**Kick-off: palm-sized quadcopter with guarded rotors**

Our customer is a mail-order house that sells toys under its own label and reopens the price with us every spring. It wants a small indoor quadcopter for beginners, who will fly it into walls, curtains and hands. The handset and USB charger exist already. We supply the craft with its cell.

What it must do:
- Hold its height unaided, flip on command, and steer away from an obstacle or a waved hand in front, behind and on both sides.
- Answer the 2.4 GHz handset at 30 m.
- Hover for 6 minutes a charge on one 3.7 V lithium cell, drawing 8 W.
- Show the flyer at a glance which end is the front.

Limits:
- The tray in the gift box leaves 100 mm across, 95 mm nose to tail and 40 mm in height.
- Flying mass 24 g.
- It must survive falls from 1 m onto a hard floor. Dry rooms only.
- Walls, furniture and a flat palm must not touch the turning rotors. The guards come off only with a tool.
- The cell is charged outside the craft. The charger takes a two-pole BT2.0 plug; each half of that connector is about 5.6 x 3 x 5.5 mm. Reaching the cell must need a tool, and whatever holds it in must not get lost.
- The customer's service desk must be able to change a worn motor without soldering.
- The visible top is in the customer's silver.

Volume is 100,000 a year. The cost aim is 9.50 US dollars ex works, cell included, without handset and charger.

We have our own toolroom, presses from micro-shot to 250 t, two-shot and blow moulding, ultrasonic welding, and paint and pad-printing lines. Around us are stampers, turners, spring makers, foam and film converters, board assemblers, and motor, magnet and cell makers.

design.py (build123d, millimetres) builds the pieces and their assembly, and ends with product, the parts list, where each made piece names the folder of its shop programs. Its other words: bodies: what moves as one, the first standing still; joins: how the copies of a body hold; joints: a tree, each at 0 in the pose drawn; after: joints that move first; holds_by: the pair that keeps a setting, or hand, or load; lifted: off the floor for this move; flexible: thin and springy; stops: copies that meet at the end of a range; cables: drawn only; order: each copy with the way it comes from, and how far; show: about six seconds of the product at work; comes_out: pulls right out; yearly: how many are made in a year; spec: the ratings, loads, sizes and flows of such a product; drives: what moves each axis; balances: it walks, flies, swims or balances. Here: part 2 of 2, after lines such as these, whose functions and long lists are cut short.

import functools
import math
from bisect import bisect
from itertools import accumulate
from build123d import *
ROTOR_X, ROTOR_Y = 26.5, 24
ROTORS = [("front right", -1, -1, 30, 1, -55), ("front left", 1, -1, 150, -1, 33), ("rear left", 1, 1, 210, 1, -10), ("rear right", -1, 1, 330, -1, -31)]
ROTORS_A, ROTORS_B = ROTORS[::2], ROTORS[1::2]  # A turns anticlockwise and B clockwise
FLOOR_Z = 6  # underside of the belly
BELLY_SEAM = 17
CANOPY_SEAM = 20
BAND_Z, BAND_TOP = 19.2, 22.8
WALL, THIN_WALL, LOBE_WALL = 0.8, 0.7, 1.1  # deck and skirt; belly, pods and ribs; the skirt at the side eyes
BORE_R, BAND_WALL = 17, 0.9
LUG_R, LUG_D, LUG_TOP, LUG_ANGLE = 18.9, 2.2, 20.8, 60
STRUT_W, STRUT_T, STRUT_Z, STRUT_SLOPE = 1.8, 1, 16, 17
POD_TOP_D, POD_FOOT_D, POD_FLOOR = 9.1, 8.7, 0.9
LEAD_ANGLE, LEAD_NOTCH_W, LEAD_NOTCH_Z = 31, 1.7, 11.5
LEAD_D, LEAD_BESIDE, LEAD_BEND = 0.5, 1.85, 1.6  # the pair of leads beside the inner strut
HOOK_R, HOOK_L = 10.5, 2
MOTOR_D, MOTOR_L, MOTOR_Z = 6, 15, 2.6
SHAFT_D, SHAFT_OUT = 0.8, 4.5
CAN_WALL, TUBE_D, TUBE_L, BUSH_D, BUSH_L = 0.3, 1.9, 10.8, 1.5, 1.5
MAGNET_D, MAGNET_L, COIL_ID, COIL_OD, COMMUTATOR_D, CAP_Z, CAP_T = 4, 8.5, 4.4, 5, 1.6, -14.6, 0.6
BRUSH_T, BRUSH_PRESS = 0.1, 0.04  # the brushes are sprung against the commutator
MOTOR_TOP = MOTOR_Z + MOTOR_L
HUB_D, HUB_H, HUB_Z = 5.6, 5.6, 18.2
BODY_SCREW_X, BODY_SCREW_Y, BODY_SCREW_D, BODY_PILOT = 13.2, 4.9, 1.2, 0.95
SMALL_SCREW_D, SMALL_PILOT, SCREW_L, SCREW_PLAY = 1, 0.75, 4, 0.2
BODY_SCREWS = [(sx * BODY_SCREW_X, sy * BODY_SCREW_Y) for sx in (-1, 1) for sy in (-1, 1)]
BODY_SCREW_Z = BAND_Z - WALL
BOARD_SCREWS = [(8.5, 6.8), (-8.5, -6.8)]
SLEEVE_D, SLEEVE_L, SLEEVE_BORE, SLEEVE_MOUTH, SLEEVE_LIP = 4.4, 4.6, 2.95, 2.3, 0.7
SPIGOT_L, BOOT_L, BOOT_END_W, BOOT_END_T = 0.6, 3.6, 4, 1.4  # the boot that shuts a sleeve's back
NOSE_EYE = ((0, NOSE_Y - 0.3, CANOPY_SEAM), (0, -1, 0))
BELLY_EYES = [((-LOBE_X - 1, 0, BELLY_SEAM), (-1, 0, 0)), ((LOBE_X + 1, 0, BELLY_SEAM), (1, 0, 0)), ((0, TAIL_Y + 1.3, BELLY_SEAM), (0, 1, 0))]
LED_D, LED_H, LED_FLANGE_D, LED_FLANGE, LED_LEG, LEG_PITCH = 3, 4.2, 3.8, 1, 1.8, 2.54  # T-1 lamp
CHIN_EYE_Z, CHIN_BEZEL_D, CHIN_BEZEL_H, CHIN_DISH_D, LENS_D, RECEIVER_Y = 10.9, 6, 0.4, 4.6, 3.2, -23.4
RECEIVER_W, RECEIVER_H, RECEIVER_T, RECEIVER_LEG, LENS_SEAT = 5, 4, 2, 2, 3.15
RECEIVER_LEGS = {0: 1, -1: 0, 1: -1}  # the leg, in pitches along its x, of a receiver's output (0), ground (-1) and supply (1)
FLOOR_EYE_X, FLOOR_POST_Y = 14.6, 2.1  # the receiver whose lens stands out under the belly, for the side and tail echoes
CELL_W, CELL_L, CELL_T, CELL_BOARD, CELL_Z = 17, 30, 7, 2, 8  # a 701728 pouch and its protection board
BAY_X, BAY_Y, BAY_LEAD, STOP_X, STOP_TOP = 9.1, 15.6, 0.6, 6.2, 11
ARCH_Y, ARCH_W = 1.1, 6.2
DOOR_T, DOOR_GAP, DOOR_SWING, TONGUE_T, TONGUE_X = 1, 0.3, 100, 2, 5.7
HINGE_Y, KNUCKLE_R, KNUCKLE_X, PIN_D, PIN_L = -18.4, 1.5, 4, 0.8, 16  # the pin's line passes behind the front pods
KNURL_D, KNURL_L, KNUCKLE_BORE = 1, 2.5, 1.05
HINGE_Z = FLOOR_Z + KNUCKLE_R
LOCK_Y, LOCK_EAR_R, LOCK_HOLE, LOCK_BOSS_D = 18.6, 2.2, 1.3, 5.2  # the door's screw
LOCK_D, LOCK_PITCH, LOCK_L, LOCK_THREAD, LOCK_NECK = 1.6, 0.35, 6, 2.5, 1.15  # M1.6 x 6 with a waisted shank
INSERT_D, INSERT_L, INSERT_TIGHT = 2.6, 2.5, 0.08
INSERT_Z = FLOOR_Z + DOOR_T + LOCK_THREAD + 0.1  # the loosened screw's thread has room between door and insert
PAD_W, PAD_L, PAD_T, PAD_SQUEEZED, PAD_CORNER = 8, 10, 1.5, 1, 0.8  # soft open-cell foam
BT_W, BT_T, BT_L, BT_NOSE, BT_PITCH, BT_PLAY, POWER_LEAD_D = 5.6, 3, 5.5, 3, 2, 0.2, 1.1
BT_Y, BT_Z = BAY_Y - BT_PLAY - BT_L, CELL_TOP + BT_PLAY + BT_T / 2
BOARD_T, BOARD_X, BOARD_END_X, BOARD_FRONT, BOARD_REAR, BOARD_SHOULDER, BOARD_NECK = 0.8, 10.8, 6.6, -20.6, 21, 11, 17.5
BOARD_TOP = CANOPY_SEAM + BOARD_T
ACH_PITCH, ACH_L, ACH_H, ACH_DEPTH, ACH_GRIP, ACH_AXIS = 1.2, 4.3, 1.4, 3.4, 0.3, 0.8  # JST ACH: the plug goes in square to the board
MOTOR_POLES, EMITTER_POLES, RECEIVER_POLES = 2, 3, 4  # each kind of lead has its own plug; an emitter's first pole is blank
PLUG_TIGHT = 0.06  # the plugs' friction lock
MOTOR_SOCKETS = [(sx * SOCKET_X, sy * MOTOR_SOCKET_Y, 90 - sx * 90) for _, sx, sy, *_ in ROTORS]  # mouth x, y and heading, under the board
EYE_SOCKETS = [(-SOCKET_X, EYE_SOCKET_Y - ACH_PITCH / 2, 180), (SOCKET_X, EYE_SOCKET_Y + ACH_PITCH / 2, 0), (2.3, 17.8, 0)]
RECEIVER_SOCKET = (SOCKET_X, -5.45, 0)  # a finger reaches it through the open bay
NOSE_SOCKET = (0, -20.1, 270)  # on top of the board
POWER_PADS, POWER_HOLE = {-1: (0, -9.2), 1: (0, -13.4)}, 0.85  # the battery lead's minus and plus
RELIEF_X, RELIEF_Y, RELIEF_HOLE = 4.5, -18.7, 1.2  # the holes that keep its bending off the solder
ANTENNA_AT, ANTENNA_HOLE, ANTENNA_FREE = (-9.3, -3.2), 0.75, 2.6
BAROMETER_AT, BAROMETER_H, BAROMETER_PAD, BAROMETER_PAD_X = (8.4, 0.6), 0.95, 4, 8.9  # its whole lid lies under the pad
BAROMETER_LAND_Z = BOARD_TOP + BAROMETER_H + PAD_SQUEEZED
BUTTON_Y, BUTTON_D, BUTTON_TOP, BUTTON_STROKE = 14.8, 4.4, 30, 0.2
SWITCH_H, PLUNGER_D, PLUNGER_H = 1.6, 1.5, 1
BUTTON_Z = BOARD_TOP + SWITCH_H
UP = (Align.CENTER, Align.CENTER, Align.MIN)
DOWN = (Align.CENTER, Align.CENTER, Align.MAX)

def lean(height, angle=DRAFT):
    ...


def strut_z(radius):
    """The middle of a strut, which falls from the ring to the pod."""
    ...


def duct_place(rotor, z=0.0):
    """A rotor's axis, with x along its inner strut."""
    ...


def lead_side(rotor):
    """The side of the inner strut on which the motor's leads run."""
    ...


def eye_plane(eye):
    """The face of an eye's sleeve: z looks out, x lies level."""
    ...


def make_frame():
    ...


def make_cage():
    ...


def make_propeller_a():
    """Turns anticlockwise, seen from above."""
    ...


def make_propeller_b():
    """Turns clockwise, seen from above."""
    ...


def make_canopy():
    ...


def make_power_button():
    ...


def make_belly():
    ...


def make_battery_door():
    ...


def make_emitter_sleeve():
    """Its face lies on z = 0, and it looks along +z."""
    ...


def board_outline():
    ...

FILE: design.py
@functools.cache
def make_board():
    with BuildPart() as board:
        with BuildSketch():
            Polygon(*board_outline(), align=None)
            with Locations(*BOARD_SCREWS):
                Circle((SMALL_SCREW_D + SCREW_PLAY) / 2, mode=Mode.SUBTRACT)
            with Locations(*POWER_PADS.values()):
                Circle(POWER_HOLE / 2, mode=Mode.SUBTRACT)
            with Locations((-RELIEF_X, RELIEF_Y), (RELIEF_X, RELIEF_Y)):
                Circle(RELIEF_HOLE / 2, mode=Mode.SUBTRACT)
            with Locations(ANTENNA_AT):
                Circle(ANTENNA_HOLE / 2, mode=Mode.SUBTRACT)
        extrude(amount=BOARD_T)
    return board.part


def pad(width, length, thickness):
    with BuildPart() as part:
        with BuildSketch():
            RectangleRounded(width, length, PAD_CORNER)
        extrude(amount=thickness)
    return part.part


def make_cell_pad():
    return pad(PAD_W, PAD_L, PAD_T)


def make_barometer_pad():
    return pad(BAROMETER_PAD, BAROMETER_PAD, PAD_T)


# ---------------------------------------------------------------- bought parts


def turned(*outline):
    """A round part from its half section, as radius and height."""
    with BuildPart() as part:
        with BuildSketch(Plane.XZ):
            Polygon(*outline, align=None)
        revolve(axis=Axis.Z)
    return part.part


def ring(inner_d, outer_d, bottom, top):
    return turned((inner_d / 2, bottom), (outer_d / 2, bottom), (outer_d / 2, top), (inner_d / 2, top))


@functools.cache
def make_motor_can():
    """The drawn can with its bearing tube. The front face lies on z = 0."""
    r, inner = MOTOR_D / 2, MOTOR_D / 2 - CAN_WALL
    with BuildPart() as can:
        with BuildSketch(Plane.XZ) as profile:
            Polygon((r, -MOTOR_L), (r, 0), (TUBE_D / 2, 0), (TUBE_D / 2, 0.3), (BUSH_D / 2, 0.3), (BUSH_D / 2, -TUBE_L), (TUBE_D / 2, -TUBE_L),
                    (TUBE_D / 2, -CAN_WALL), (inner, -CAN_WALL), (inner, -MOTOR_L), align=None)
            fillet(profile.vertices().group_by(Axis.X)[-1].sort_by(Axis.Y)[-1], 0.4)
        revolve(axis=Axis.Z)
    return can.part


@functools.cache
def make_motor_magnet():
    return ring(TUBE_D, MAGNET_D, -TUBE_L, MAGNET_L - TUBE_L)


@functools.cache
def make_motor_bush():
    return ring(SHAFT_D + 0.04, BUSH_D, 0, BUSH_L)


@functools.cache
def motor_end_cap(hand):
    """The plastic cap with its two brushes, which trail on the commutator in the motor's own direction."""
    with BuildPart() as cap:
        with Locations((0, 0, CAP_Z)):
            Cylinder(MOTOR_D / 2 - CAN_WALL, CAP_T, align=UP)
        with Locations((0, 0, CAP_Z + CAP_T)):
            with PolarLocations(0, 2):
                with Locations((1.7, hand * (COMMUTATOR_D / 2 + 0.2))):
                    Box(0.7, 0.7, 1.2, align=UP)
                with Locations((0.6, hand * (COMMUTATOR_D / 2 + BRUSH_T / 2 - BRUSH_PRESS), 0.5)):
                    Box(2, BRUSH_T, 0.6, align=UP)
    return cap.part


@functools.cache
def make_motor_shaft():
    foot = CAP_Z + CAP_T + 0.05
    return turned((0, foot), (SHAFT_D / 2, foot), (SHAFT_D / 2, SHAFT_OUT - 0.1), (SHAFT_D / 2 - 0.1, SHAFT_OUT), (0, SHAFT_OUT))


@functools.cache
def make_motor_winding():
    """The bell winding on its commutator."""
    disc, foot = -TUBE_L - 0.1, CAP_Z + CAP_T + 0.3
    return turned((SHAFT_D / 2, foot), (COMMUTATOR_D / 2, foot), (COMMUTATOR_D / 2, disc - 1), (COIL_OD / 2, disc - 1), (COIL_OD / 2, -1),
                  (COIL_ID / 2, -1), (COIL_ID / 2, disc), (SHAFT_D / 2, disc))


@functools.cache
def tapping_screw(d, head_d, head_h):
    with BuildPart() as screw:
        add(turned((0, -SCREW_L), (0.1 * d, -SCREW_L), (d / 2, 0.8 * d - SCREW_L), (d / 2, 0), (head_d / 2, 0), (head_d / 2, 0.58 * head_h), (head_d / 3, head_h), (0, head_h)))
        with BuildSketch(Plane.XY.offset(head_h)):
            Rectangle(d, d / 4)
            Rectangle(d / 4, d)
        extrude(amount=-0.6 * head_h, mode=Mode.SUBTRACT)
    return screw.part


def make_small_screw():
    return tapping_screw(SMALL_SCREW_D, 1.9, 0.83)


def make_body_screw():
    return tapping_screw(BODY_SCREW_D, 2.3, 1)


def make_door_screw():
    """Pan head with a cross recess. Only its end is threaded."""
    r, neck, thread = LOCK_D / 2, LOCK_NECK / 2, LOCK_THREAD - LOCK_L
    with BuildPart() as screw:
        add(turned((0, -LOCK_L), (r - 0.2, -LOCK_L), (r, 0.2 - LOCK_L), (r, thread), (neck, thread), (neck, 0), (LOCK_D, 0), (LOCK_D, 0.6), (1, 1.3), (0, 1.3)))
        with BuildSketch(Plane.XY.offset(1.3)):
            Rectangle(LOCK_D, LOCK_D / 4)
            Rectangle(LOCK_D / 4, LOCK_D)
        extrude(amount=-0.8, mode=Mode.SUBTRACT)
    return screw.part


def make_door_insert():
    return ring(LOCK_D, INSERT_D, -INSERT_L, 0)


def make_hinge_pin():
    """The straight knurl at its outer end cuts into the belly's lug."""
    r = PIN_D / 2
    with BuildPart() as pin:
        add(turned((0, 0), (r - 0.15, 0), (r, 0.3), (r, PIN_L), (0, PIN_L)))
        with BuildSketch(Plane.XY.offset(PIN_L)):
            with PolarLocations(0, 8):
                Polygon((r - 0.03, -0.06), (KNURL_D / 2, 0), (r - 0.03, 0.06), align=None)
        extrude(amount=-KNURL_L)
    return pin.part


@functools.cache
def make_emitter():
    """T-1 lamp with clipped legs; its flange's front lies on z = 0."""
    with BuildPart() as lamp:
        Cylinder(LED_D / 2, LED_H, align=UP)
        fillet(lamp.edges().group_by(Axis.Z)[-1], LED_D / 2 - 0.1)
        Cylinder(LED_FLANGE_D / 2, LED_FLANGE, align=DOWN)
        with Locations((-LEG_PITCH / 2, 0, -LED_FLANGE), (LEG_PITCH / 2, 0, -LED_FLANGE)):
            Box(0.5, 0.5, LED_LEG, align=DOWN)
    return lamp.part


@functools.cache
def make_emitter_boot():
    """Heat-shrink tube as shrunk: it grips the sleeve's spigot, covers the lamp's back and joints, and is pinched shut on the leads. It lies as the lamp does."""
    with BuildPart() as boot:
        with BuildSketch(Plane.XY.offset(-LED_FLANGE - 0.3)):
            Circle(SLEEVE_D / 2)
        with BuildSketch(Plane.XY.offset(SPIGOT_L - BOOT_L)):
            Ellipse(BOOT_END_W / 2, BOOT_END_T / 2)
        loft()
        add(ring(LED_FLANGE_D, SLEEVE_D, -LED_FLANGE - 0.3, SPIGOT_L))
        with Locations((0, 0, -LED_FLANGE)):
            with GridLocations(LEG_PITCH, 0, 2, 1):
                Box(0.55, 0.55, BOOT_L, align=DOWN, mode=Mode.SUBTRACT)
    return boot.part


@functools.cache
def make_receiver():
    """Its face lies on y = 0, the lens looks to -y, and the legs point up."""
    with BuildPart() as receiver:
        with BuildSketch(Plane.XZ):
            Circle(LENS_D / 2)
        extrude(amount=2.4)
        fillet(receiver.edges().group_by(Axis.Y)[0], 1.1)
        Box(RECEIVER_W, RECEIVER_T, RECEIVER_H, align=(Align.CENTER, Align.MIN, Align.CENTER))
        with Locations(*[(k * LEG_PITCH / 2, RECEIVER_T / 2, RECEIVER_H / 2) for k in (-1, 0, 1)]):
            Box(0.5, 0.5, RECEIVER_LEG, align=UP)
    return receiver.part


def ach_nose(poles, tight=0.0):
    """The part of a JST ACH plug that lies in its socket, with the keys at its sides."""
    width = ACH_PITCH * (poles + 0.5)
    with BuildPart() as nose:
        with BuildSketch(Plane.XY.offset(ACH_H)):
            Rectangle(ACH_DEPTH, width + tight, align=(Align.MAX, Align.CENTER))
            with Locations((-1.2, 0)):
                Rectangle(0.8, width + 0.6)
        extrude(amount=0.2 - ACH_H)
    return nose.part


@functools.cache
def ach_socket(poles):
    """It stands on z = 0 and is open on top; the leads leave by its mouth at x = 0, towards +x."""
    with BuildPart() as socket:
        Box(ACH_L, ACH_PITCH * (poles + 1.5), ACH_H, align=(Align.MAX, Align.CENTER, Align.MIN))
        add(ach_nose(poles), mode=Mode.SUBTRACT)
        with Locations((-ACH_L, 0)):
            with GridLocations(0, ACH_PITCH, 1, poles):
                Box(0.25, 0.3, 0.15, align=(Align.MAX, Align.CENTER, Align.MIN))
    return socket.part


@functools.cache
def ach_plug(poles):
    with BuildPart() as plug:
        add(ach_nose(poles, PLUG_TIGHT))
        with Locations((0, 0, ACH_AXIS)):
            Box(ACH_GRIP, ACH_PITCH * (poles + 0.5), ACH_H - 0.2, align=(Align.MIN, Align.CENTER, Align.CENTER))
    return plug.part


def bt_nose(tight=0.0):
    """The part of the cell's plug that enters the socket; one cut corner keys it."""
    with BuildPart() as nose:
        with BuildSketch(Plane.XZ) as face:
            Rectangle(BT_W - 1 + tight, BT_T - 1)
            chamfer(face.vertices().group_by(Axis.X)[-1].sort_by(Axis.Y)[-1], 0.6)
        extrude(amount=BT_NOSE)
    return nose.part


def bt_body(way):
    """One half's housing, from the mating face at y = 0, with ribs for finger and thumb."""
    with BuildPart() as body:
        with Locations((0, way * BT_L / 2)):
            Box(BT_W, BT_L, BT_T)
        with Locations((0, way * (BT_L - 1.8))):
            with GridLocations(BT_W, 1, 2, 3):
                Cylinder(0.25, BT_T, mode=Mode.SUBTRACT)
    return body.part


def make_battery_socket():
    with BuildPart() as socket:
        add(bt_body(-1))
        add(bt_nose(), mode=Mode.SUBTRACT)
    return socket.part


def make_battery_plug():
    with BuildPart() as plug:
        add([bt_body(1), bt_nose(PLUG_TIGHT)])
    return plug.part


def make_cell():
    """The foil pouch, with its protection board taped to the end at +y."""
    with BuildPart() as cell:
        with Locations((0, -CELL_BOARD / 2)):
            Box(CELL_W, CELL_L - CELL_BOARD, CELL_T, align=UP)
        fillet(cell.edges().filter_by(Axis.Y), 1.8)
        with Locations((0, (CELL_L - CELL_BOARD) / 2, 0.4)):
            Box(CELL_W - 2, CELL_BOARD, CELL_T - 2, align=UP)
    return cell.part


def make_barometer():
    """LGA-8 package with the port in its lid, over pin 1."""
    with BuildPart() as sensor:
        Box(2.5, 2, BAROMETER_H, align=UP)
        with Locations((-0.7, 0.5, BAROMETER_H)):
            Hole(0.15, 0.3)
    return sensor.part


def make_switch_case():
    with BuildPart() as case:
        Box(3, 2.5, 1.2, align=UP)
        with Locations((-1.7, 0), (1.7, 0)):
            Box(0.6, 1.4, 0.2, align=UP)
        with Locations((0, 0, SWITCH_H - PLUNGER_H - BUTTON_STROKE)):
            Cylinder(PLUNGER_D / 2 + 0.04, 1, align=UP, mode=Mode.SUBTRACT)
    return case.part


def make_switch_plunger():
    return turned((0, SWITCH_H - PLUNGER_H), (PLUNGER_D / 2, SWITCH_H - PLUNGER_H), (PLUNGER_D / 2, SWITCH_H), (0, SWITCH_H))


# ---------------------------------------------------------------- places


def motor_place(rotor, z=0.0):
    return duct_place(rotor, MOTOR_TOP + z)


def propeller_place(rotor):
    return Location((rotor[1] * ROTOR_X, rotor[2] * ROTOR_Y, HUB_Z), rotor[5])


def emitter_place(eye):
    return eye_plane(eye).location * Pos(0, 0, -SLEEVE_L)


def under_board(x, y, heading):
    return Location((x, y, CANOPY_SEAM), heading) * Rot(180, 0, 0)


EYES = [NOSE_EYE, *BELLY_EYES]
NOSE_SOCKET_PLACE = Location((*NOSE_SOCKET[:2], BOARD_TOP), NOSE_SOCKET[2])
FLOOR_EYE_PLACE = Plane((FLOOR_EYE_X, 0, FLOOR_Z + THIN_WALL), x_dir=(0, -1, 0), z_dir=(-1, 0, 0)).location
RECEIVER_SOCKET_PLACE = under_board(*RECEIVER_SOCKET)
MOTOR_SOCKET_PLACES = [under_board(*socket) for socket in MOTOR_SOCKETS]
EYE_SOCKET_PLACES = [NOSE_SOCKET_PLACE, *[under_board(*socket) for socket in EYE_SOCKETS]]
LUG_PLACES = [duct_place(rotor, BAND_Z) * Rot(0, 0, LUG_ANGLE + 120 * k) * Pos(LUG_R, 0) * Rot(180, 0, 0) for rotor in ROTORS for k in range(3)]


# ---------------------------------------------------------------- leads


def way_point(place, point, direction):
    """A point of a lead and its direction there, from a local frame."""
    at = (place * Pos(*point)).position
    ahead = ((place * Pos(*(Vector(point) + Vector(direction)))).position - at).normalized()
    return ["frame", [round(v, 3) for v in at], [round(v, 3) for v in ahead]]


def spot(point, direction):
    return way_point(Pos(), point, direction)


def at_plug(place, pitches, way=-1):
    """Where a lead enters a plug, so many pitches from its middle; with way 1, where it leaves."""
    return way_point(place, (ACH_GRIP, pitches * ACH_PITCH, ACH_AXIS), (way, 0, 0))


def lead(finish, *points, d=LEAD_D):
    return {"d": d, "finish": finish, "through": list(points)}


def motor_lead(k, pole):
    """From the end cap, round under the can, up inside the pod, along the strut and under the skirt. Pole 1 is plus."""
    rotor, side, apart = ROTORS[k], lead_side(ROTORS[k]), pole * (LEAD_D / 2 + 0.03)
    along, notch = duct_place(rotor), duct_place(rotor) * Rot(0, 0, side * LEAD_ANGLE)
    up, beside, rise = MOTOR_D / 2 + LEAD_D / 2 + 0.03, side * LEAD_BESIDE + apart, lean(1, STRUT_SLOPE)
    turn, leave = MOTOR_Z + 0.3, strut_z(POD_TOP_D / 2) + 0.3
    colours = {(1, 1): "white", (1, -1): "black", (-1, 1): "red", (-1, -1): "blue"}
    return lead(colours[rotor[4], pole] + " plastic",
                way_point(notch, (up - 2 * LEAD_BEND, apart, MOTOR_TOP + CAP_Z), (0, 0, -1)),
                way_point(notch, (up - LEAD_BEND, apart, turn - LEAD_BEND), (1, 0, 0)),
                way_point(notch, (up, apart, turn), (0, 0, 1)),
                way_point(notch, (up, apart, leave - LEAD_BEND), (0, 0, 1)),
                way_point(notch, (up + LEAD_BEND, apart, leave + 0.1), (1, 0, rise / 2)),
                way_point(along, (HOOK_R, beside, strut_z(HOOK_R) - 0.35), (1, 0, rise)),
                way_point(along, (HOOK_R + HOOK_L, beside, strut_z(HOOK_R + HOOK_L) - 0.35), (1, 0, rise)),
                way_point(along, (BORE_R + BAND_WALL, beside, BELLY_SEAM - 0.4), (1, 0, 0.1)),
                at_plug(MOTOR_SOCKET_PLACES[k], pole / 2))


def emitter_lead(k, pole):
    """From a leg of an emitter to its own plug, the anode to the middle pole. The nose's lead has its slack in an arch, and the tail's in a bow."""
    lamp, socket, finish = emitter_place(EYES[k]), EYE_SOCKET_PLACES[k], "red plastic" if pole > 0 else "black plastic"
    leg, pitches = (pole if k else -pole) * LEG_PITCH / 2, (1 - pole) / 2
    start, end = way_point(lamp, (leg, 0, -LED_FLANGE - LED_LEG), (0, 0, -1)), at_plug(socket, pitches)
    if k == 0:
        x, top, bend = pitches * ACH_PITCH, BOARD_TOP + 4, 3 * LEAD_D
        up, down = start[1][1] + LEAD_BEND, start[1][1] + LEAD_BEND + 2 * bend
        return lead(finish, start, spot((leg, up, CANOPY_SEAM + LEAD_BEND), (0, 0, 1)), spot(((leg + x) / 2, up, top), (0, 0, 1)), spot(((leg + 3 * x) / 4, up + bend, top + bend), (0, 1, 0)),
                    spot((x, down, top), (0, 0, -1)), spot((x, down, BOARD_TOP + ACH_AXIS + LEAD_BEND), (0, 0, -1)), end)
    if k == 3:
        bow = 2.3 - pole * ACH_PITCH / 2
        return lead(finish, start, way_point(lamp, (leg - 1.8, 0.7, -LED_FLANGE - LED_LEG - 1.9 - 0.25 * pole), (-1, 0.25, 0)),
                    way_point(socket, (ACH_GRIP + bow, -1.6, ACH_AXIS + 0.5), (0, 1, -0.3)), end)
    return lead(finish, start, way_point(lamp, (pole * ACH_PITCH / 2, 0.3, -LED_FLANGE - LED_LEG - 3.5), (0, 0.2, -1)), end)


def floor_leg(pole, along, direction):
    """A point on top of a leg of the floor's receiver, so far from its body."""
    at = (FLOOR_EYE_PLACE * Pos(RECEIVER_LEGS[pole] * LEG_PITCH / 2, RECEIVER_T / 2 + 0.25, RECEIVER_H / 2 + along)).position
    return spot(at, direction)


def to_chin(pole):
    """The way along the belly's wall to a leg of the chin's receiver."""
    y, z = RECEIVER_Y + RECEIVER_T / 2 - LEAD_D, CHIN_EYE_Z + RECEIVER_H / 2 + {-1: 0.6, 1: 1.2, 0: 1.8}[pole]
    return [spot((9.6, -14, z), (-0.3, -1, 0)), spot((7.9, y + 2.8, z), (-0.3, -1, 0)), spot((4.9, y, z), (-1, 0, 0)), spot((RECEIVER_LEGS[pole] * LEG_PITCH / 2, y, z), (-1, 0, 0))]


RECEIVER_COLOURS = {-1: "black plastic", 0: "yellow plastic", 1: "red plastic"}  # ground, output, supply


def floor_receiver_lead(pole):
    """From the receivers' plug down between the cell's arch and a screw well. The supply crosses outside the other two to the far leg."""
    y = RECEIVER_SOCKET[1] - (pole - 0.5) * ACH_PITCH
    way = [spot((10.5, y + 1.6, 13), (0.2, 1, -0.6)), spot((11.2, -1, 12), (0, 1, -0.3))] if pole > 0 else [spot((10.3, y + 2.2, 12.5), (0, 0.9, -1))]
    return lead(RECEIVER_COLOURS[pole], at_plug(RECEIVER_SOCKET_PLACE, pole - 0.5, 1), spot((9.7, y, BELLY_SEAM), (0.5, 0, -1)),
                *way, floor_leg(pole, RECEIVER_LEG - 0.3, (0.1, 0, -1)))


def chin_receiver_lead(pole):
    """Its output has a pole of its own in the plug; supply and ground are looped on from the floor's receiver."""
    if not pole:
        return lead("green plastic", at_plug(RECEIVER_SOCKET_PLACE, 1.5, 1), spot((9.6, -8.6, BELLY_SEAM), (0.3, -0.7, -1)), *to_chin(pole))
    z = 10.3 + 0.3 * pole
    return lead(RECEIVER_COLOURS[pole], floor_leg(pole, 0.6, (0, 0, 1)), spot((11.4, -2.3, z), (-0.4, -1, 0)), spot((10.4, -6.2, z), (0, -1, 0.2)), *to_chin(pole))


def power_lead(pole, *points):
    return lead("red plastic" if pole > 0 else "black plastic", *points, d=POWER_LEAD_D)


def battery_lead(pole):
    """From its pad over to the relief hole, down through the board and aft over the cell. With the cell out, 26 of it are free, and the socket hangs 12 below the belly."""
    bend, pad_at, hole = CANOPY_SEAM - BT_Z, Vector(*POWER_PADS[pole], BOARD_TOP), Vector(pole * RELIEF_X, RELIEF_Y, BOARD_TOP)
    x, span = pole * BT_PITCH / 2, hole - pad_at
    return power_lead(pole, spot(pad_at, (0, 0, 1)), spot(pad_at + span / 2 + Vector(0, 0, span.length / 2), span), spot(hole, (0, 0, -1)),
                      spot((hole.X, hole.Y, CANOPY_SEAM), (0, 0, -1)), spot((hole.X, hole.Y + bend, BT_Z), (0, 1, 0)), spot((hole.X, -11.5, BT_Z), (0, 1, 0)),
                      spot((x, ARCH_Y - ARCH_W / 2, BT_Z), (0, 1, 0)), spot((x, BT_Y - BT_L, BT_Z), (0, 1, 0)))


def cell_lead(pole):
    """From the protection board, up beside the door screw's boss and forward into the plug."""
    low, root, x, y = CELL_Z + 1.4, pole * (STOP_X - 1.4), pole * BT_PITCH / 2, BAY_Y + 1
    bend = (BT_Z - low) / 2
    return power_lead(pole, spot((root, CELL_L / 2, low), (0, 1, 0)), spot((root, y, low), (0, 1, 0)), spot(((root + x) / 2, y + bend, low + bend), (-pole * 0.5, 0, 1)),
                      spot((x, y, BT_Z), (0, -1, 0)), spot((x, BT_Y + BT_L, BT_Z), (0, -1, 0)))


def antenna():
    """A quarter wave at 2.4 GHz, laid back under the spine."""
    x, y = ANTENNA_AT
    return lead("white plastic", way_point(Pos(), (x, y, BOARD_TOP), (0, 0, 1)), way_point(Pos(), (x + LEAD_BEND, y, BOARD_TOP + LEAD_BEND), (1, 0, 0)),
                way_point(Pos(), (x + 5, y + 3.5, BOARD_TOP + 3), (0, 1, 0)), way_point(Pos(), (x + 5, y + 26.5, BOARD_TOP + 3), (0, 1, 0)))


if __name__ == "__main__":
    assembly = Compound(children=[
        Location() * make_frame(),  # Frame-1
        Location() * make_canopy(),  # Canopy-1
        Location() * make_belly(),  # Belly-1
        *[duct_place(rotor) * make_cage() for rotor in ROTORS],  # Cage
        *[place * make_small_screw() for place in LUG_PLACES],  # Cage screw
        *[Pos(x, y, BODY_SCREW_Z) * Rot(180, 0, 0) * make_body_screw() for x, y in BODY_SCREWS],  # Body screw
        propeller_place(ROTORS[0]) * make_propeller_a(),  # Front propeller A-1
        propeller_place(ROTORS[1]) * make_propeller_b(),  # Front propeller B-1
        propeller_place(ROTORS[2]) * make_propeller_a(),  # Rear propeller A-1
        propeller_place(ROTORS[3]) * make_propeller_b(),  # Rear propeller B-1
        *[motor_place(rotor) * make_motor_can() for rotor in ROTORS_A],  # Motor can A
        *[motor_place(rotor) * make_motor_magnet() for rotor in ROTORS_A],  # Motor magnet A
        *[motor_place(rotor, z) * make_motor_bush() for z in (0.3 - BUSH_L, -TUBE_L) for rotor in ROTORS_A],  # Motor bush A
        *[motor_place(rotor) * motor_end_cap(rotor[4]) for rotor in ROTORS_A],  # Motor end cap A
        *[motor_place(rotor) * make_motor_shaft() for rotor in ROTORS_A],  # Motor shaft A
        *[motor_place(rotor) * make_motor_winding() for rotor in ROTORS_A],  # Motor winding A
        *[motor_place(rotor) * make_motor_can() for rotor in ROTORS_B],  # Motor can B
        *[motor_place(rotor) * make_motor_magnet() for rotor in ROTORS_B],  # Motor magnet B
        *[motor_place(rotor, z) * make_motor_bush() for z in (0.3 - BUSH_L, -TUBE_L) for rotor in ROTORS_B],  # Motor bush B
        *[motor_place(rotor) * motor_end_cap(rotor[4]) for rotor in ROTORS_B],  # Motor end cap B
        *[motor_place(rotor) * make_motor_shaft() for rotor in ROTORS_B],  # Motor shaft B
        *[motor_place(rotor) * make_motor_winding() for rotor in ROTORS_B],  # Motor winding B
        Pos(0, 0, CANOPY_SEAM) * make_board(),  # Flight board-1
        *[Pos(x, y, BOARD_TOP) * make_small_screw() for x, y in BOARD_SCREWS],  # Board screw
        *[place * ach_socket(MOTOR_POLES) for place in MOTOR_SOCKET_PLACES],  # Lead socket
        *[place * ach_plug(MOTOR_POLES) for place in MOTOR_SOCKET_PLACES],  # Lead plug
        *[place * ach_socket(EMITTER_POLES) for place in EYE_SOCKET_PLACES],  # Emitter socket
        *[place * ach_plug(EMITTER_POLES) for place in EYE_SOCKET_PLACES],  # Emitter plug
        RECEIVER_SOCKET_PLACE * ach_socket(RECEIVER_POLES),  # Receiver socket-1
        RECEIVER_SOCKET_PLACE * ach_plug(RECEIVER_POLES),  # Receiver plug-1
        Pos(0, BT_Y, BT_Z) * make_battery_socket(),  # Battery socket-1
        Pos(0, BT_Y, BT_Z) * make_battery_plug(),  # Battery plug-1
        Pos(*BAROMETER_AT, BOARD_TOP) * make_barometer(),  # Barometer-1
        Pos(BAROMETER_PAD_X, BAROMETER_AT[1], BAROMETER_LAND_Z - PAD_T) * make_barometer_pad(),  # Barometer pad-1
        Pos(0, BUTTON_Y, BOARD_TOP) * make_switch_case(),  # Switch case-1
        Pos(0, BUTTON_Y, BOARD_TOP) * make_switch_plunger(),  # Switch plunger-1
        Pos(0, BUTTON_Y, BUTTON_Z) * make_power_button(),  # Power button-1
        *[eye_plane(eye).location * make_emitter_sleeve() for eye in EYES],  # Emitter sleeve
        *[emitter_place(eye) * make_emitter() for eye in EYES],  # Infrared emitter
        *[emitter_place(eye) * make_emitter_boot() for eye in EYES],  # Emitter boot
        Pos(0, RECEIVER_Y, CHIN_EYE_Z) * make_receiver(),  # Infrared receiver-1
        FLOOR_EYE_PLACE * make_receiver(),  # Infrared receiver-2
        Pos(0, 0, CELL_Z) * make_cell(),  # Cell-1
        Location() * make_battery_door(),  # Battery door-1
        Pos(0, 0, FLOOR_Z + DOOR_T) * make_cell_pad(),  # Cell pad-1
        Pos(-PIN_L / 2, HINGE_Y, HINGE_Z) * Rot(0, 90, 0) * make_hinge_pin(),  # Hinge pin-1
        Pos(0, LOCK_Y, FLOOR_Z) * Rot(180, 0, 0) * make_door_screw(),  # Door screw-1
        Pos(0, LOCK_Y, INSERT_Z + INSERT_L) * make_door_insert(),  # Door insert-1
    ])

MOTORS = {"A": "coreless motor 6 x 15, anticlockwise, white lead plus and black minus, shaft 0.8, 3.7 V, 1.05 A, 60000 rpm",
          "B": "coreless motor 6 x 15, clockwise, red lead plus and blue minus, shaft 0.8, 3.7 V, 1.05 A, 60000 rpm"}
MOTOR_PARTS = {
    "can": {"material": "steel, nickel plated", "finish": "nickel", "grams": 0.75},
    "magnet": {"material": "neodymium magnet", "finish": "nickel", "grams": 0.58},
    "bush": {"material": "sintered bronze", "finish": "bronze", "grams": 0.012},
    "end cap": {"material": "PBT with precious metal brushes", "finish": "black plastic", "grams": 0.04},
    "shaft": {"material": "stainless steel", "finish": "steel", "grams": 0.07},
    "winding": {"material": "enamelled copper wire", "finish": "copper", "grams": 0.23},
}
SWITCH = "tactile switch B3U-1000P, 3 x 2.5 x 1.6, surface mount, 1.5 N"
PROPELLERS = ["Front propeller A-1", "Front propeller B-1", "Rear propeller A-1", "Rear propeller B-1"]
SPINS = [rotor[0] + " rotor" for rotor in ROTORS]
ABOVE, BELOW = [0, 0, 1], [0, 0, -1]
UNSCREWED = math.floor(360 * LOCK_THREAD / LOCK_PITCH)


def copies(name, count):
    return [f"{name}-{k + 1}" for k in range(count)]


def put(what, way, travel):
    return {"put": what, "from": list(way), "travel": travel}


def of_motor(part, k, later=0):
    """The copy of a part in the motor of rotor k."""
    return f"Motor {part} {'AB'[k % 2]}-{k // 2 + 1 + later}"


def spin(turns):
    return {name: rotor[4] * 360 * turns for name, rotor in zip(SPINS, ROTORS)}


product = {
    "name": "Mini quadcopter with caged rotors",
    "yearly": 100000,
    "pieces": {
        "Frame": {"folder": "frame", "material": "PP", "finish": "black plastic"},
        "Canopy": {"folder": "canopy", "material": "ABS", "finish": "silver paint"},
        "Belly": {"folder": "belly", "material": "PP", "finish": "black plastic"},
        "Cage": {"folder": "cage", "material": "PP", "finish": "black plastic"},
        "Front propeller A": {"folder": "propeller_a", "material": "PP", "finish": "#b4b6ba plastic"},
        "Front propeller B": {"folder": "propeller_b", "material": "PP", "finish": "#b4b6ba plastic"},
        "Rear propeller A": {"folder": "propeller_a", "material": "PP", "finish": "black plastic"},
        "Rear propeller B": {"folder": "propeller_b", "material": "PP", "finish": "black plastic"},
        "Battery door": {"folder": "battery_door", "material": "ABS", "finish": "black plastic"},
        "Power button": {"folder": "power_button", "material": "ABS", "finish": "silver paint"},
        "Emitter sleeve": {"folder": "emitter_sleeve", "material": "PP", "finish": "black plastic"},
        "Flight board": {"folder": "flight_board", "material": "FR4", "finish": "green"},
        "Cell pad": {"folder": "cell_pad", "material": "foam", "finish": "dark grey foam"},
        "Barometer pad": {"folder": "barometer_pad", "material": "foam", "finish": "dark grey foam"},
        "Cage screw": {"bought": "TAPPING 1x4", "finish": "nickel"},
        "Board screw": {"bought": "TAPPING 1x4", "finish": "nickel"},
        "Body screw": {"bought": "TAPPING 1.2x4", "finish": "nickel"},
        "Hinge pin": {"bought": "knurled hinge pin 0.8 x 16", "material": "stainless steel", "finish": "steel", "grams": 0.065},
        "Door screw": {"bought": "captive pan head screw M1.6 x 6, cross recess, waisted shank", "material": "steel", "finish": "nickel", "grams": 0.12,
                       "threads": [{"male": True, "d": LOCK_D, "pitch": LOCK_PITCH, "from": [0, 0, LOCK_THREAD - LOCK_L], "to": [0, 0, -LOCK_L]}]},
        "Door insert": {"bought": "INSERT M1.6x2.5", "finish": "brass"},
        **{f"Motor {part} {hand}": {"bought": name, **entry} for hand, name in MOTORS.items() for part, entry in MOTOR_PARTS.items()},
        "Cell": {"bought": "lithium polymer pouch cell 701728, 3.7 V, 220 mAh, 25 C, with protection board and thermistor, 7 x 17 x 30 overall", "material": "foil pouch, lithium polymer", "finish": "silver foil", "grams": 5.7},
        "Battery socket": {"bought": "BT2.0 in-line socket on the craft's lead, 2 poles, 9 A", "material": "PA66, gilt brass", "finish": "white plastic", "grams": 0.15},
        "Battery plug": {"bought": "BT2.0 in-line plug on the cell's lead, 2 poles, 9 A", "material": "PA66, gilt brass", "finish": "white plastic", "grams": 0.18},
        "Lead socket": {"bought": "JST ACH socket BM02B-ACHSS-GAN-ETF, 2 poles, 2 A", "material": "LCP, gilt bronze", "finish": "white plastic", "grams": 0.03},
        "Lead plug": {"bought": "JST ACH plug ACHR-02V-S, 2 poles, 2 A", "material": "PBT, gilt bronze", "finish": "white plastic", "grams": 0.02},
        "Emitter socket": {"bought": "JST ACH socket BM03B-ACHSS-GAN-ETF, 3 poles, 2 A", "material": "LCP, gilt bronze", "finish": "white plastic", "grams": 0.04},
        "Emitter plug": {"bought": "JST ACH plug ACHR-03V-S, 3 poles, 2 A", "material": "PBT, gilt bronze", "finish": "white plastic", "grams": 0.03},

        "Receiver socket": {"bought": "JST ACH socket BM04B-ACHSS-A-GAN-ETF, 4 poles, 2 A", "material": "LCP, gilt bronze", "finish": "white plastic", "grams": 0.05},
        "Receiver plug": {"bought": "JST ACH plug ACHR-04V-A-S, 4 poles, 2 A", "material": "PBT, gilt bronze", "finish": "white plastic", "grams": 0.04},
        "Barometer": {"bought": "barometric pressure sensor BMP280, LGA-8, 2 x 2.5 x 0.95", "material": "laminate, steel lid", "finish": "steel", "grams": 0.01},
        "Switch case": {"bought": SWITCH, "material": "LCP, stainless steel dome", "finish": "steel", "grams": 0.02},
        "Switch plunger": {"bought": SWITCH, "material": "PA", "finish": "black plastic", "grams": 0.003},
        "Infrared emitter": {"bought": "infrared LED 3 mm, 940 nm, 20 mA, 0.03 W", "material": "epoxy", "finish": "clear", "grams": 0.06},
        "Emitter boot": {"bought": "heat-shrink tube 4.8 / 1.6, adhesive-lined, carbon black, cut 4 long", "material": "polyolefin", "finish": "black rubber", "grams": 0.015,
                         "flexible": True},
        "Infrared receiver": {"bought": "infrared receiver module 38 kHz, 3 V, 1 mA, legs OUT, GND, VS", "material": "epoxy", "finish": "black plastic", "grams": 0.12},
    },
    "bodies": {
        "frame": ["Frame-1"],
        **{SPINS[k]: [of_motor("shaft", k), of_motor("winding", k), PROPELLERS[k]] for k in range(4)},
        "door": ["Battery door-1", "Cell pad-1"],
        "door screw": ["Door screw-1"],
        "button": ["Power button-1", "Switch plunger-1"],
    },
    "joins": [
        *[[of_motor("can", k), "Frame-1", "press"] for k in range(4)],
        *[[of_motor("shaft", k), PROPELLERS[k], "press"] for k in range(4)],
        *[[part, sleeve, "press"] for name in ("Infrared emitter", "Emitter boot") for part, sleeve in zip(copies(name, 4), copies("Emitter sleeve", 4))],
        *[[sleeve, "Frame-1", "snap"] for sleeve in copies("Emitter sleeve", 4)[1:]],
        *[[socket, "Flight board-1", "solder"] for socket in (*copies("Lead socket", 4), *copies("Emitter socket", 4), "Receiver socket-1", "Switch case-1", "Barometer-1")],
        # The plugs hold by their friction locks
        *[[plug, socket, "press"] for kind in ("Lead", "Emitter") for plug, socket in zip(copies(kind + " plug", 4), copies(kind + " socket", 4))],
        ["Receiver plug-1", "Receiver socket-1", "press"],
        ["Battery plug-1", "Battery socket-1", "press"],
        *[[receiver, "Belly-1", "press"] for receiver in copies("Infrared receiver", 2)],
        ["Hinge pin-1", "Belly-1", "press"],
        ["Door insert-1", "Belly-1", "press"],
        # Both pads are self-adhesive
        ["Barometer pad-1", "Canopy-1", "glue"],
        ["Cell pad-1", "Battery door-1", "glue"],
    ],
    "joints": [
        *[{"name": name, "type": "hinge", "on": "frame", "moves": name, "at": [rotor[1] * ROTOR_X, rotor[2] * ROTOR_Y, MOTOR_TOP], "axis": ABOVE} for name, rotor in zip(SPINS, ROTORS)],
        {"name": "door", "type": "hinge", "on": "frame", "moves": "door", "at": [0, HINGE_Y, HINGE_Z], "axis": [-1, 0, 0], "range": [0, DOOR_SWING],
         "after": {"door screw": UNSCREWED}, "holds_by": ["Battery door-1", "Belly-1"], "lifted": True},
        # Off its thread, the screw hangs in the door by its waist
        {"name": "door screw", "type": "screw", "on": "frame", "moves": "door screw", "at": [0, LOCK_Y, FLOOR_Z], "axis": BELOW, "pitch": LOCK_PITCH, "range": [0, UNSCREWED],
         "comes_out": True},
        # The button is a loose cap, trapped under the canopy; the switch's dome lifts it
        {"name": "button", "type": "slide", "on": "frame", "moves": "button", "at": [0, BUTTON_Y, BUTTON_Z], "axis": BELOW, "range": [0, BUTTON_STROKE],
         "holds_by": ["Switch plunger-1", "Switch case-1"]},
    ],
    "stops": [
        {"joint": "door", "at": 0, "between": ["Battery door-1", "Belly-1"]},
        {"joint": "door", "at": DOOR_SWING, "between": ["Battery door-1", "Belly-1"]},
        {"joint": "button", "at": BUTTON_STROKE, "between": ["Switch plunger-1", "Switch case-1"]},
    ],
    # Direct drive, 0.58 mN m/A and 1.1 ohm, switched at 48 kHz. With chips and leads the craft flies at 29 g, and hovers at 32,000 rpm on 2.7 V.
    # At 3.7 V a motor gives its rated torque up to 48,000 rpm; at full throttle the propeller holds it to 41,000 rpm, for a thrust of 1.6 times that weight.
    "drives": [{"joint": name, "by": [of_motor("can", k), of_motor("shaft", k)], "rated": 0.00035, "peak": 0.0008, "speed": 288000, "brake": False} for k, name in enumerate(SPINS)],
    "balances": True,
    # Rails. VBAT: from the cell (5.5 A steady), 3.7 V, 2.3 A in hover, 4.3 A at full throttle and 4.7 A at most, by the BT2.0 pair (9 A) and AWG 24 leads to J1.
    #   +3V0: from the regulator U5, 3.0 V, 60 mA, for controller U1, gyro U2, barometer U3, radio U4, amplifier U7, emitters and receivers.
    # Motors: 1.05 A each at full throttle and 1.45 A at peak torque, by low-side MOSFETs Q1 to Q4 with flyback diodes, two leads each to J2 to J5 (2 A).
    #   Plus goes to VBAT on all four: the A and B motors turn opposite ways by their make. No brakes or encoders.
    # Limit: the four are switched on in turn, so that U1 reads each one's current on the shunt R17, through the amplifier U7 (0.5 V/A).
    #   It holds each to 1.45 A and the four to 4.7 A, and stops all if one stays blocked for 50 ms.
    # Emitters: 11 mA each from a port of U1, two leads each to J6 to J9 (right, left, tail, nose). Their plugs have three poles, so none enters a motor's socket.
    # Receivers: one loom in the belly to J10, with an input of U1 for each. Antenna: one wire from the matching network of U4.
    # Stop: the button SW1 toggles the latch U6, which switches U5 off without U1's help; the gates' pull-downs then hold the motors off, and the cell gives about 15 uA.
    #   U1 clears the latch when the cell is low or the craft lies idle.
    "cables": [
        *[motor_lead(k, pole) for k in range(4) for pole in (1, -1)],
        *[emitter_lead(k, pole) for k in range(4) for pole in (1, -1)],
        *[floor_receiver_lead(pole) for pole in (-1, 0, 1)],
        *[chin_receiver_lead(pole) for pole in (-1, 0, 1)],
        *[battery_lead(pole) for pole in (1, -1)],
        *[cell_lead(pole) for pole in (1, -1)],
        antenna(),
    ],
    "order": [
        {"put": ["Frame-1"]},
        *[put([*[of_motor(part, k) for part in MOTOR_PARTS], of_motor("bush", k, 2)], ABOVE, 25) for k in range(4)],
        {"group": "board", "steps": [
            {"put": ["Flight board-1"]},
            put([*copies("Lead socket", 4), *copies("Emitter socket", 4)[1:], "Receiver socket-1"], BELOW, 8),
            put(["Emitter socket-1", "Barometer-1"], ABOVE, 8),
            put(["Switch case-1", "Switch plunger-1"], ABOVE, 8),
        ]},
        put(["@board"], ABOVE, 20),
        put(copies("Board screw", 2), ABOVE, 10),
        *[{"group": f"eye {k}", "steps": [{"put": [f"Emitter sleeve-{k}"]}, *[put([f"{name}-{k}"], [-v for v in eye[1]], 8) for name in ("Infrared emitter", "Emitter boot")]]}
          for k, eye in enumerate(EYES, 1)],
        # The frame lies upside down while three eyes snap into their hooks and the plugs and the belly go in
        *[put([f"@eye {k}"], BELOW, 10) for k in (2, 3, 4)],
        put([*copies("Lead plug", 4), *copies("Emitter plug", 4)[1:]], BELOW, 10),
        {"group": "belly", "steps": [
            {"put": ["Belly-1"]},
            put(["Door insert-1"], ABOVE, 15),
            {"put": ["Infrared receiver-1"], "path": [[0, 3, 0], [0, 0, 15]]},
            put(["Infrared receiver-2"], ABOVE, 15),
        ]},
        put(["@belly"], BELOW, 25),
        put(["Receiver plug-1"], BELOW, 20),
        put(["@eye 1"], ABOVE, 12),
        put(["Emitter plug-1"], ABOVE, 10),
        # The button drops into the upturned canopy and goes on with it
        put(["Power button-1"], ABOVE, 12),
        {"group": "canopy", "steps": [{"put": ["Canopy-1"]}, put(["Barometer pad-1"], BELOW, 10)]},
        put(["@canopy"], ABOVE, 20),
        put(copies("Body screw", 4), BELOW, 25),
        put(PROPELLERS, ABOVE, 15),
        # One hand holds each cage between its cheeks while the other drives its three screws
        *[step for k in range(4) for step in (put([f"Cage-{k + 1}"], ABOVE, 15), put(copies("Cage screw", 12)[3 * k:3 * k + 3], BELOW, 25))],
        # The battery is plugged in outside the craft, and laid into the bay behind its connector, leads first
        {"group": "connector", "steps": [{"put": ["Battery socket-1"]}, put(["Battery plug-1"], [0, 1, 0], 6)]},
        put(["@connector"], BELOW, 20),
        put(["Cell-1"], BELOW, 20),
        {"group": "door", "steps": [{"put": ["Battery door-1"]}, put(["Cell pad-1"], ABOVE, 12)]},
        put(["@door"], BELOW, 20),
        put(["Hinge pin-1"], [1, 0, 0], 55),
        put(["Door screw-1"], BELOW, 10),
    ],
    "show": [
        {"move": {"button": BUTTON_STROKE}, "seconds": 0.4},
        {"move": {"button": 0}, "light": True, "seconds": 0.4},
        {"move": spin(2), "seconds": 1.4},
        {"move": spin(14), "seconds": 3, "steady": True},
        {"move": spin(16), "seconds": 1},
    ],
    "spec": {
        "size": [90, 85, 35],
        "grams": 24,
        "volts": 3.7,
        "watts": 8,
        "run_hours": 0.1,
    },
}
